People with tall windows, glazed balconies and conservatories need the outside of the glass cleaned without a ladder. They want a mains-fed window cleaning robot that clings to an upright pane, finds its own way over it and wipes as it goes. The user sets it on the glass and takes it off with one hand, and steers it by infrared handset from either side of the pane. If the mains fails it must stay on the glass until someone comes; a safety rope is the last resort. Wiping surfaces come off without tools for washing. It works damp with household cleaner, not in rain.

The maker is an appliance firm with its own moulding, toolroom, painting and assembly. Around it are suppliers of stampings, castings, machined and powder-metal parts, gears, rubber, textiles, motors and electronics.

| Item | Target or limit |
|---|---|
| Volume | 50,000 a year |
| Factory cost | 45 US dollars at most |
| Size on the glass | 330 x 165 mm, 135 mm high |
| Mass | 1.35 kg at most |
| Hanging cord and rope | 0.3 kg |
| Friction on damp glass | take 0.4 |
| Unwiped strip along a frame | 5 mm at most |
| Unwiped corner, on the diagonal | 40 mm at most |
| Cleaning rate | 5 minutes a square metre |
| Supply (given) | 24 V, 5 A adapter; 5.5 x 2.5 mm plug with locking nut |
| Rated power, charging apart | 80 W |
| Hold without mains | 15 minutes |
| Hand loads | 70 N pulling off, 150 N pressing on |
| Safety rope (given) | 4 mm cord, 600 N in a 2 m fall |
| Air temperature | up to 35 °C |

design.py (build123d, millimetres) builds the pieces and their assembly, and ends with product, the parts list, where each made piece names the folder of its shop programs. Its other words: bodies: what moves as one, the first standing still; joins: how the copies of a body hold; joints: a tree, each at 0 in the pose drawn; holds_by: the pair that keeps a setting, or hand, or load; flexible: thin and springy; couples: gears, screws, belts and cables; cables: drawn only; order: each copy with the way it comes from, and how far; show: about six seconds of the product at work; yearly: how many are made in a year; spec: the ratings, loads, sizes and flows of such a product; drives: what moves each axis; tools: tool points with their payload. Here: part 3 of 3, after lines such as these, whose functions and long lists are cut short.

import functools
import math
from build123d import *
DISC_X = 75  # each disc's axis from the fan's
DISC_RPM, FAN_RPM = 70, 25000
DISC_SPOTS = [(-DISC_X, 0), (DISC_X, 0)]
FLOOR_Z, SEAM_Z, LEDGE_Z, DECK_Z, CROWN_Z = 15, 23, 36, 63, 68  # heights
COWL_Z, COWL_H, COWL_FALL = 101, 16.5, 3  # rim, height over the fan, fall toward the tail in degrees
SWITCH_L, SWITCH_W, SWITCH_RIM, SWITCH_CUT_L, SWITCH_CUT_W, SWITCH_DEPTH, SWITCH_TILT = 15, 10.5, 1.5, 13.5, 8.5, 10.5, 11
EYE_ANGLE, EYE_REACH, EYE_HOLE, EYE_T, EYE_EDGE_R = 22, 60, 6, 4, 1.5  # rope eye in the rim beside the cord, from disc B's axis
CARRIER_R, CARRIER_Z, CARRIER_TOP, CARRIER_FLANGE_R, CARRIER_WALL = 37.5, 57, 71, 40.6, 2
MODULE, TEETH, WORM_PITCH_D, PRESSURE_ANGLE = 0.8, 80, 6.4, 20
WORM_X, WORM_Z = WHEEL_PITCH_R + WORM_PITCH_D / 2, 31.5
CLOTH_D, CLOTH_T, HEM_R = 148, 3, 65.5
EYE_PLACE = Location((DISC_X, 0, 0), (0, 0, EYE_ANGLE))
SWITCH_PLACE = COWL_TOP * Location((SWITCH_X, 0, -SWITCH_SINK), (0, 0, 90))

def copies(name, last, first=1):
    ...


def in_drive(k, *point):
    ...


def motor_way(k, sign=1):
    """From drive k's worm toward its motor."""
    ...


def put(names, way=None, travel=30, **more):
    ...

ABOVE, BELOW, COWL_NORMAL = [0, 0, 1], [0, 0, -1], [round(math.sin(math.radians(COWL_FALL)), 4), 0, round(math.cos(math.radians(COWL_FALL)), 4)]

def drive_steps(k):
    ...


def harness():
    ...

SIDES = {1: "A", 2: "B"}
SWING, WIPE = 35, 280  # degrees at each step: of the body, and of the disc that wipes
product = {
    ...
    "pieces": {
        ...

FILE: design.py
        **{f"{name} screw": {"bought": "TAPPING 2.2x6.5"} for name in ("Handle", "Main board", "Lamp board", "Rear board")},
        "Motor screw": {"bought": "ISO7045 M2.5x6"},  # these and the next have a locking patch too
        "Fan motor screw": {"bought": "ISO7045 M3x6"},
        "Disc screw with locking patch": {"bought": "ISO7045 M3x8"},
        "Disc washer": {"bought": "large washer M3, 3.2 x 9 x 0.8, ISO 7093", "material": "steel", "finish": "zinc steel", "grams": 0.35},
    },
    "bodies": {
        "body": ["Lower shell-1"],
        **{f"disc {side}": [f"{name}-{k}" for name in ("Output shaft", "Worm wheel", "Disc hub", "Disc", "Cloth ring", "Cloth", "Disc washer", "Disc screw with locking patch")] for k, side in SIDES.items()},
        **{f"worm {side}": [f"Drive motor shaft-{k}", f"Worm-{k}"] for k, side in SIDES.items()},
        "impeller": ["Fan motor shaft-1", "Impeller insert-1", "Impeller-1", "Impeller shroud-1"],
        "rocker": ["Power switch rocker-1"],
    },
    "joins": [  # each "glue" is double-sided adhesive tape
        ["Indicator window-1", "Upper shell-1", "glue"], ["Label-1", "Upper shell-1", "glue"], ["Badge-1", "Cowl-1", "glue"], ["Rear window-1", "Lower shell-1", "glue"],
        ["Vent grille-1", "Upper shell-1", "snap"], ["Power switch-1", "Cowl-1", "snap"],
        ["Chamber gasket-1", "Chamber lid-1", "glue"], ["Battery pad-1", "Chamber lid-1", "glue"], ["Battery-1", "Battery pad-1", "glue"],
        ["Impeller shroud-1", "Impeller-1", "weld"], ["Impeller-1", "Impeller insert-1", "overmould"], ["Impeller insert-1", "Fan motor shaft-1", "press"],  # the weld is ultrasonic
        *[join for k in SIDES for join in (
            [f"Worm-{k}", f"Drive motor shaft-{k}", "press"], [f"Worm wheel-{k}", f"Output shaft-{k}", "press"], [f"Tip bush-{k}", f"Gear case-{k}", "press"],
            [f"Shaft bush-{2 * k - 1}", f"Gear case-{k}", "press"], [f"Shaft bush-{2 * k}", f"Gear cover-{k}", "press"],
            [f"Seal foam-{k}", "Lower shell-1", "glue"], [f"Seal face ring-{k}", f"Seal foam-{k}", "glue"],
            [f"Disc-{k}", f"Disc hub-{k}", "overmould"], [f"Cloth ring-{k}", f"Disc-{k}", "snap"])],
    ],
    "joints": [
        *[{"name": f"disc {side}", "type": "hinge", "on": "body", "moves": f"disc {side}", "at": in_drive(k, 0, 0, WORM_Z), "axis": ABOVE} for k, side in SIDES.items()],
        *[{"name": f"worm {side}", "type": "hinge", "on": "body", "moves": f"worm {side}", "at": in_drive(k, WORM_X, 0, WORM_Z), "axis": motor_way(k)} for k, side in SIDES.items()],
        {"name": "fan", "type": "hinge", "on": "body", "moves": "impeller", "at": [0, 0, CARRIER_TOP], "axis": ABOVE},
        {"name": "rocker", "type": "hinge", "on": "body", "moves": "rocker", "at": list((SWITCH_PLACE * Pos(0, 0, SWITCH_RIM / 2)).position),
         "axis": list(SWITCH_PLACE.y_axis.direction), "range": [0, 2 * SWITCH_TILT], "holds_by": ["Power switch-1", "Power switch rocker-1"]},
    ],
    "couples": [{"follows": f"worm {side}", "drive": f"disc {side}", "ratio": -TEETH, "between": [f"Worm-{k}", f"Worm wheel-{k}"]} for k, side in SIDES.items()],
    # Grip. At 25000 rpm the 66 mm blades give 3.8 kPa, or 47 N on each disc. At a friction of 0.4 the holding cloth bears 19 N, against 14.5 N of robot, cord and rope.
    # Where the cloth grips better, the controller slows the fan, down to 2.8 kPa, and so keeps the wiping torque at 1.26 N m: 1.19 for the cloth and 0.07 for the seal.
    # Teeth. Wiping puts 39 N on them and on the motor's ball bearing, the peak 62 N: 19 and 30 MPa at the root of one tooth, and two share it.
    # Heat. While it wipes, half of the time, a motor loses 7 W and its mesh 5 W. Both lie in the 6 l/s that the fan draws, and reach an estimated 65 C in air of 35 C.
    "drives": [
        *[{"joint": f"disc {side}", "by": [f"Drive motor-{k}", f"Drive motor shaft-{k}"], "rated": 1.5, "peak": 2, "speed": 6 * DISC_RPM} for k, side in SIDES.items()],
        {"joint": "fan", "by": ["Fan motor-1", "Fan motor shaft-1"], "rated": 0.018, "peak": 0.03, "speed": 6 * FAN_RPM},
    ],
    "tools": [{"on": "Cloth-2", "at": [DISC_X, 0, 0], "payload_kg": 0.3}],  # it carries no load but its cord and rope, which hang from the body
    # Rails. VIN: the adapter, 24 V 5 A, through cord, J1 and a 6.3 A fuse. VBAT: the pack, 14.8 V 0.6 Ah, through J2 and a 3 A fuse, charged at 0.45 A.
    # VM: the higher of the two through Q1. +3V3: converter U2 from VIN or VM, so that the lamps show the charge with the rocker off.
    # The adapter gives 3.6 A in work: fan 2.1, wiping disc 0.9, holding disc 0.2, charger and logic 0.4. With fan and both bridges at their limits, the holding disc at an eighth of its speed, 4.9 A.
    # Fan motor: its own driver, on VM with speed and tachometer lines, four wires to J4. It is wound for the pack, and the driver chops 24 V down; it draws 2.5 A at most from either.
    # Without mains the discs stop and the fan holds 19300 rpm, which 11 V would give: 2.3 kPa, and 22 N of grip on both cloths, for 23 W (1.6 A) and 20 minutes.
    # Drive motors: H-bridges U3 and U4, limited to 1.4 A, which is the peak torque, two wires each to J5 and J6. No brakes or encoders: the bridges short a resting motor, and the gyroscope gives the swing.
    # Rocker: two wires to J3; it opens Q1 and so cuts all three motors. The pack's thermistor: third wire of J2, to the charger.
    # Lamps, buzzer and receivers: on +3V3 and the controller's pins, six wires to J7 and four to J8. The buzzer is on the main board, and is heard through grille and exhaust ring.
    # Pressure sensor: on the main board, with a silicone tube to the chamber.
    "cables": harness(),  # each lead ends in a keyed plug, or at the switch a push-on receptacle, which is not drawn
    # The grommet is threaded on the cord first. Leads are plugged in before the top goes on, and the cowl's before its screws
    "order": [
        *drive_steps(1), *drive_steps(2),
        {"group": "impeller", "steps": [put("Impeller insert-1"), put("Impeller-1", ABOVE, 15), put("Impeller shroud-1", BELOW, 15)]},  # it is moulded round its insert, not slid on
        # The impeller is pressed on until it is flush with the shaft's end. The running rotor is then balanced to G6.3, by cutting its rim through the carrier's exhaust ports.
        {"group": "fan", "steps": [put("Fan carrier-1"), put(["Fan motor-1", "Fan motor shaft-1"], ABOVE), put(copies("Fan motor screw", 4), BELOW), put("@impeller", BELOW)]},
        {"group": "lid", "steps": [put("Chamber lid-1"), put("Chamber gasket-1", BELOW, 10)]},
        {"group": "cowl", "steps": [put("Cowl-1"), put(["Power switch-1", "Power switch rocker-1"], COWL_NORMAL), put("Badge-1", COWL_NORMAL, 10),
                                    put("Handle underside-1", BELOW, 15), put(copies("Handle screw", 3), BELOW, 15)]},
        {"group": "top", "steps": [put("Upper shell-1"), put(["Indicator window-1", "Label-1", "Vent grille-1"], ABOVE, 15), put("Exhaust ring-1", ABOVE, 15), put("@cowl", ABOVE),
                                   put(copies("Cowl screw", 4), BELOW, 90), put("Lamp board-1", BELOW, 45), put(copies("Lamp board screw", 2), BELOW, 45)]},
        put("Lower shell-1"), put("Rear window-1", BELOW, 15), put("Rear board-1", ABOVE), put(copies("Rear board screw", 2), ABOVE),
        put(["@drive 1"], ABOVE, 40), put(["@drive 2"], ABOVE, 40), put(copies("Drive screw", 6), ABOVE), put(copies("Wire plug", 2), ABOVE, 15),
        put("Cord grommet-1", ABOVE, 15), put("Power socket-1", ABOVE, 15), put("Cord clamp-1", ABOVE), put(copies("Clamp screw", 2), ABOVE),
        put("@lid", ABOVE, 40), put(copies("Lid screw", 6), ABOVE, 40), put("Fan gasket-1", ABOVE), put("@fan", ABOVE), put(copies("Carrier screw", 4), ABOVE, 60),
        put("Main board-1", ABOVE), put(copies("Main board screw", 4), ABOVE), put("Battery pad-1", ABOVE), put("Battery-1", ABOVE),
        put("@top", ABOVE, 100), put(copies("Shell screw", 6), BELOW),
        put(copies("Seal foam", 2), BELOW, 15), put(copies("Seal face ring", 2), BELOW, 15), put("@disc 1", BELOW, 20), put("@disc 2", BELOW, 20),
        put(copies("Disc washer", 2), BELOW, 10), put(copies("Disc screw with locking patch", 2), BELOW, 15), put("@pad 1", BELOW, 15), put("@pad 2", BELOW, 15),
    ],
    # Switched on, the fan draws the robot to the pane. Then each disc in turn wipes, while the other holds and turns only by the body's swing.
    "show": [
        {"move": {"rocker": 2 * SWITCH_TILT}, "seconds": 0.4},
        {"move": {"fan": 1000}, "light": True, "seconds": 0.8, "steady": True},
        *[{"move": {"fan": 2500 + 1500 * step, "disc A": (step + 1) // 2 * WIPE - (step + 2) // 2 * SWING, "disc B": (step + 1) // 2 * SWING - (step + 2) // 2 * WIPE}, "seconds": 1.2, "steady": True}
          for step in range(4)],
    ],
    "spec": {
        "size": [None, CLOTH_D, 120], "grams": 1050, "volts": 24, "watts": 80,
        "flows": [{"of": "air", "bar": 0.038, "in": [x, 19, 8], "out": [-35, 0, 95.5], "bore": 3} for x, _ in DISC_SPOTS],  # the ways are slots and rings, and bore is the narrowest
        "loads": [{"on": "Cowl-1", "newtons": 70, "way": ABOVE, "at": [75, 24, COWL_Z + 6]},  # pulled off the pane by its handle
                  {"on": "Cowl-1", "newtons": 150, "way": BELOW, "at": [80, 22, COWL_Z + 9]},  # pressed to the pane by it
                  {"on": "Lower shell-1", "newtons": 600, "way": [round(v, 3) for v in EYE_PLACE.x_axis.direction],  # a fall of 2 m into 4 mm cord, against the robot's own inertia
                   "at": [round(v, 1) for v in (EYE_PLACE * Pos(EYE_REACH + EYE_HOLE / 2, 0, SEAM_Z - EYE_T / 2)).position]},
                  {"in": "Chamber lid-1", "bar": 0.038},  # the vacuum
                  *[{"joint": f"disc {side}", "newton_metres": 2} for side in SIDES.values()]],
    },
}
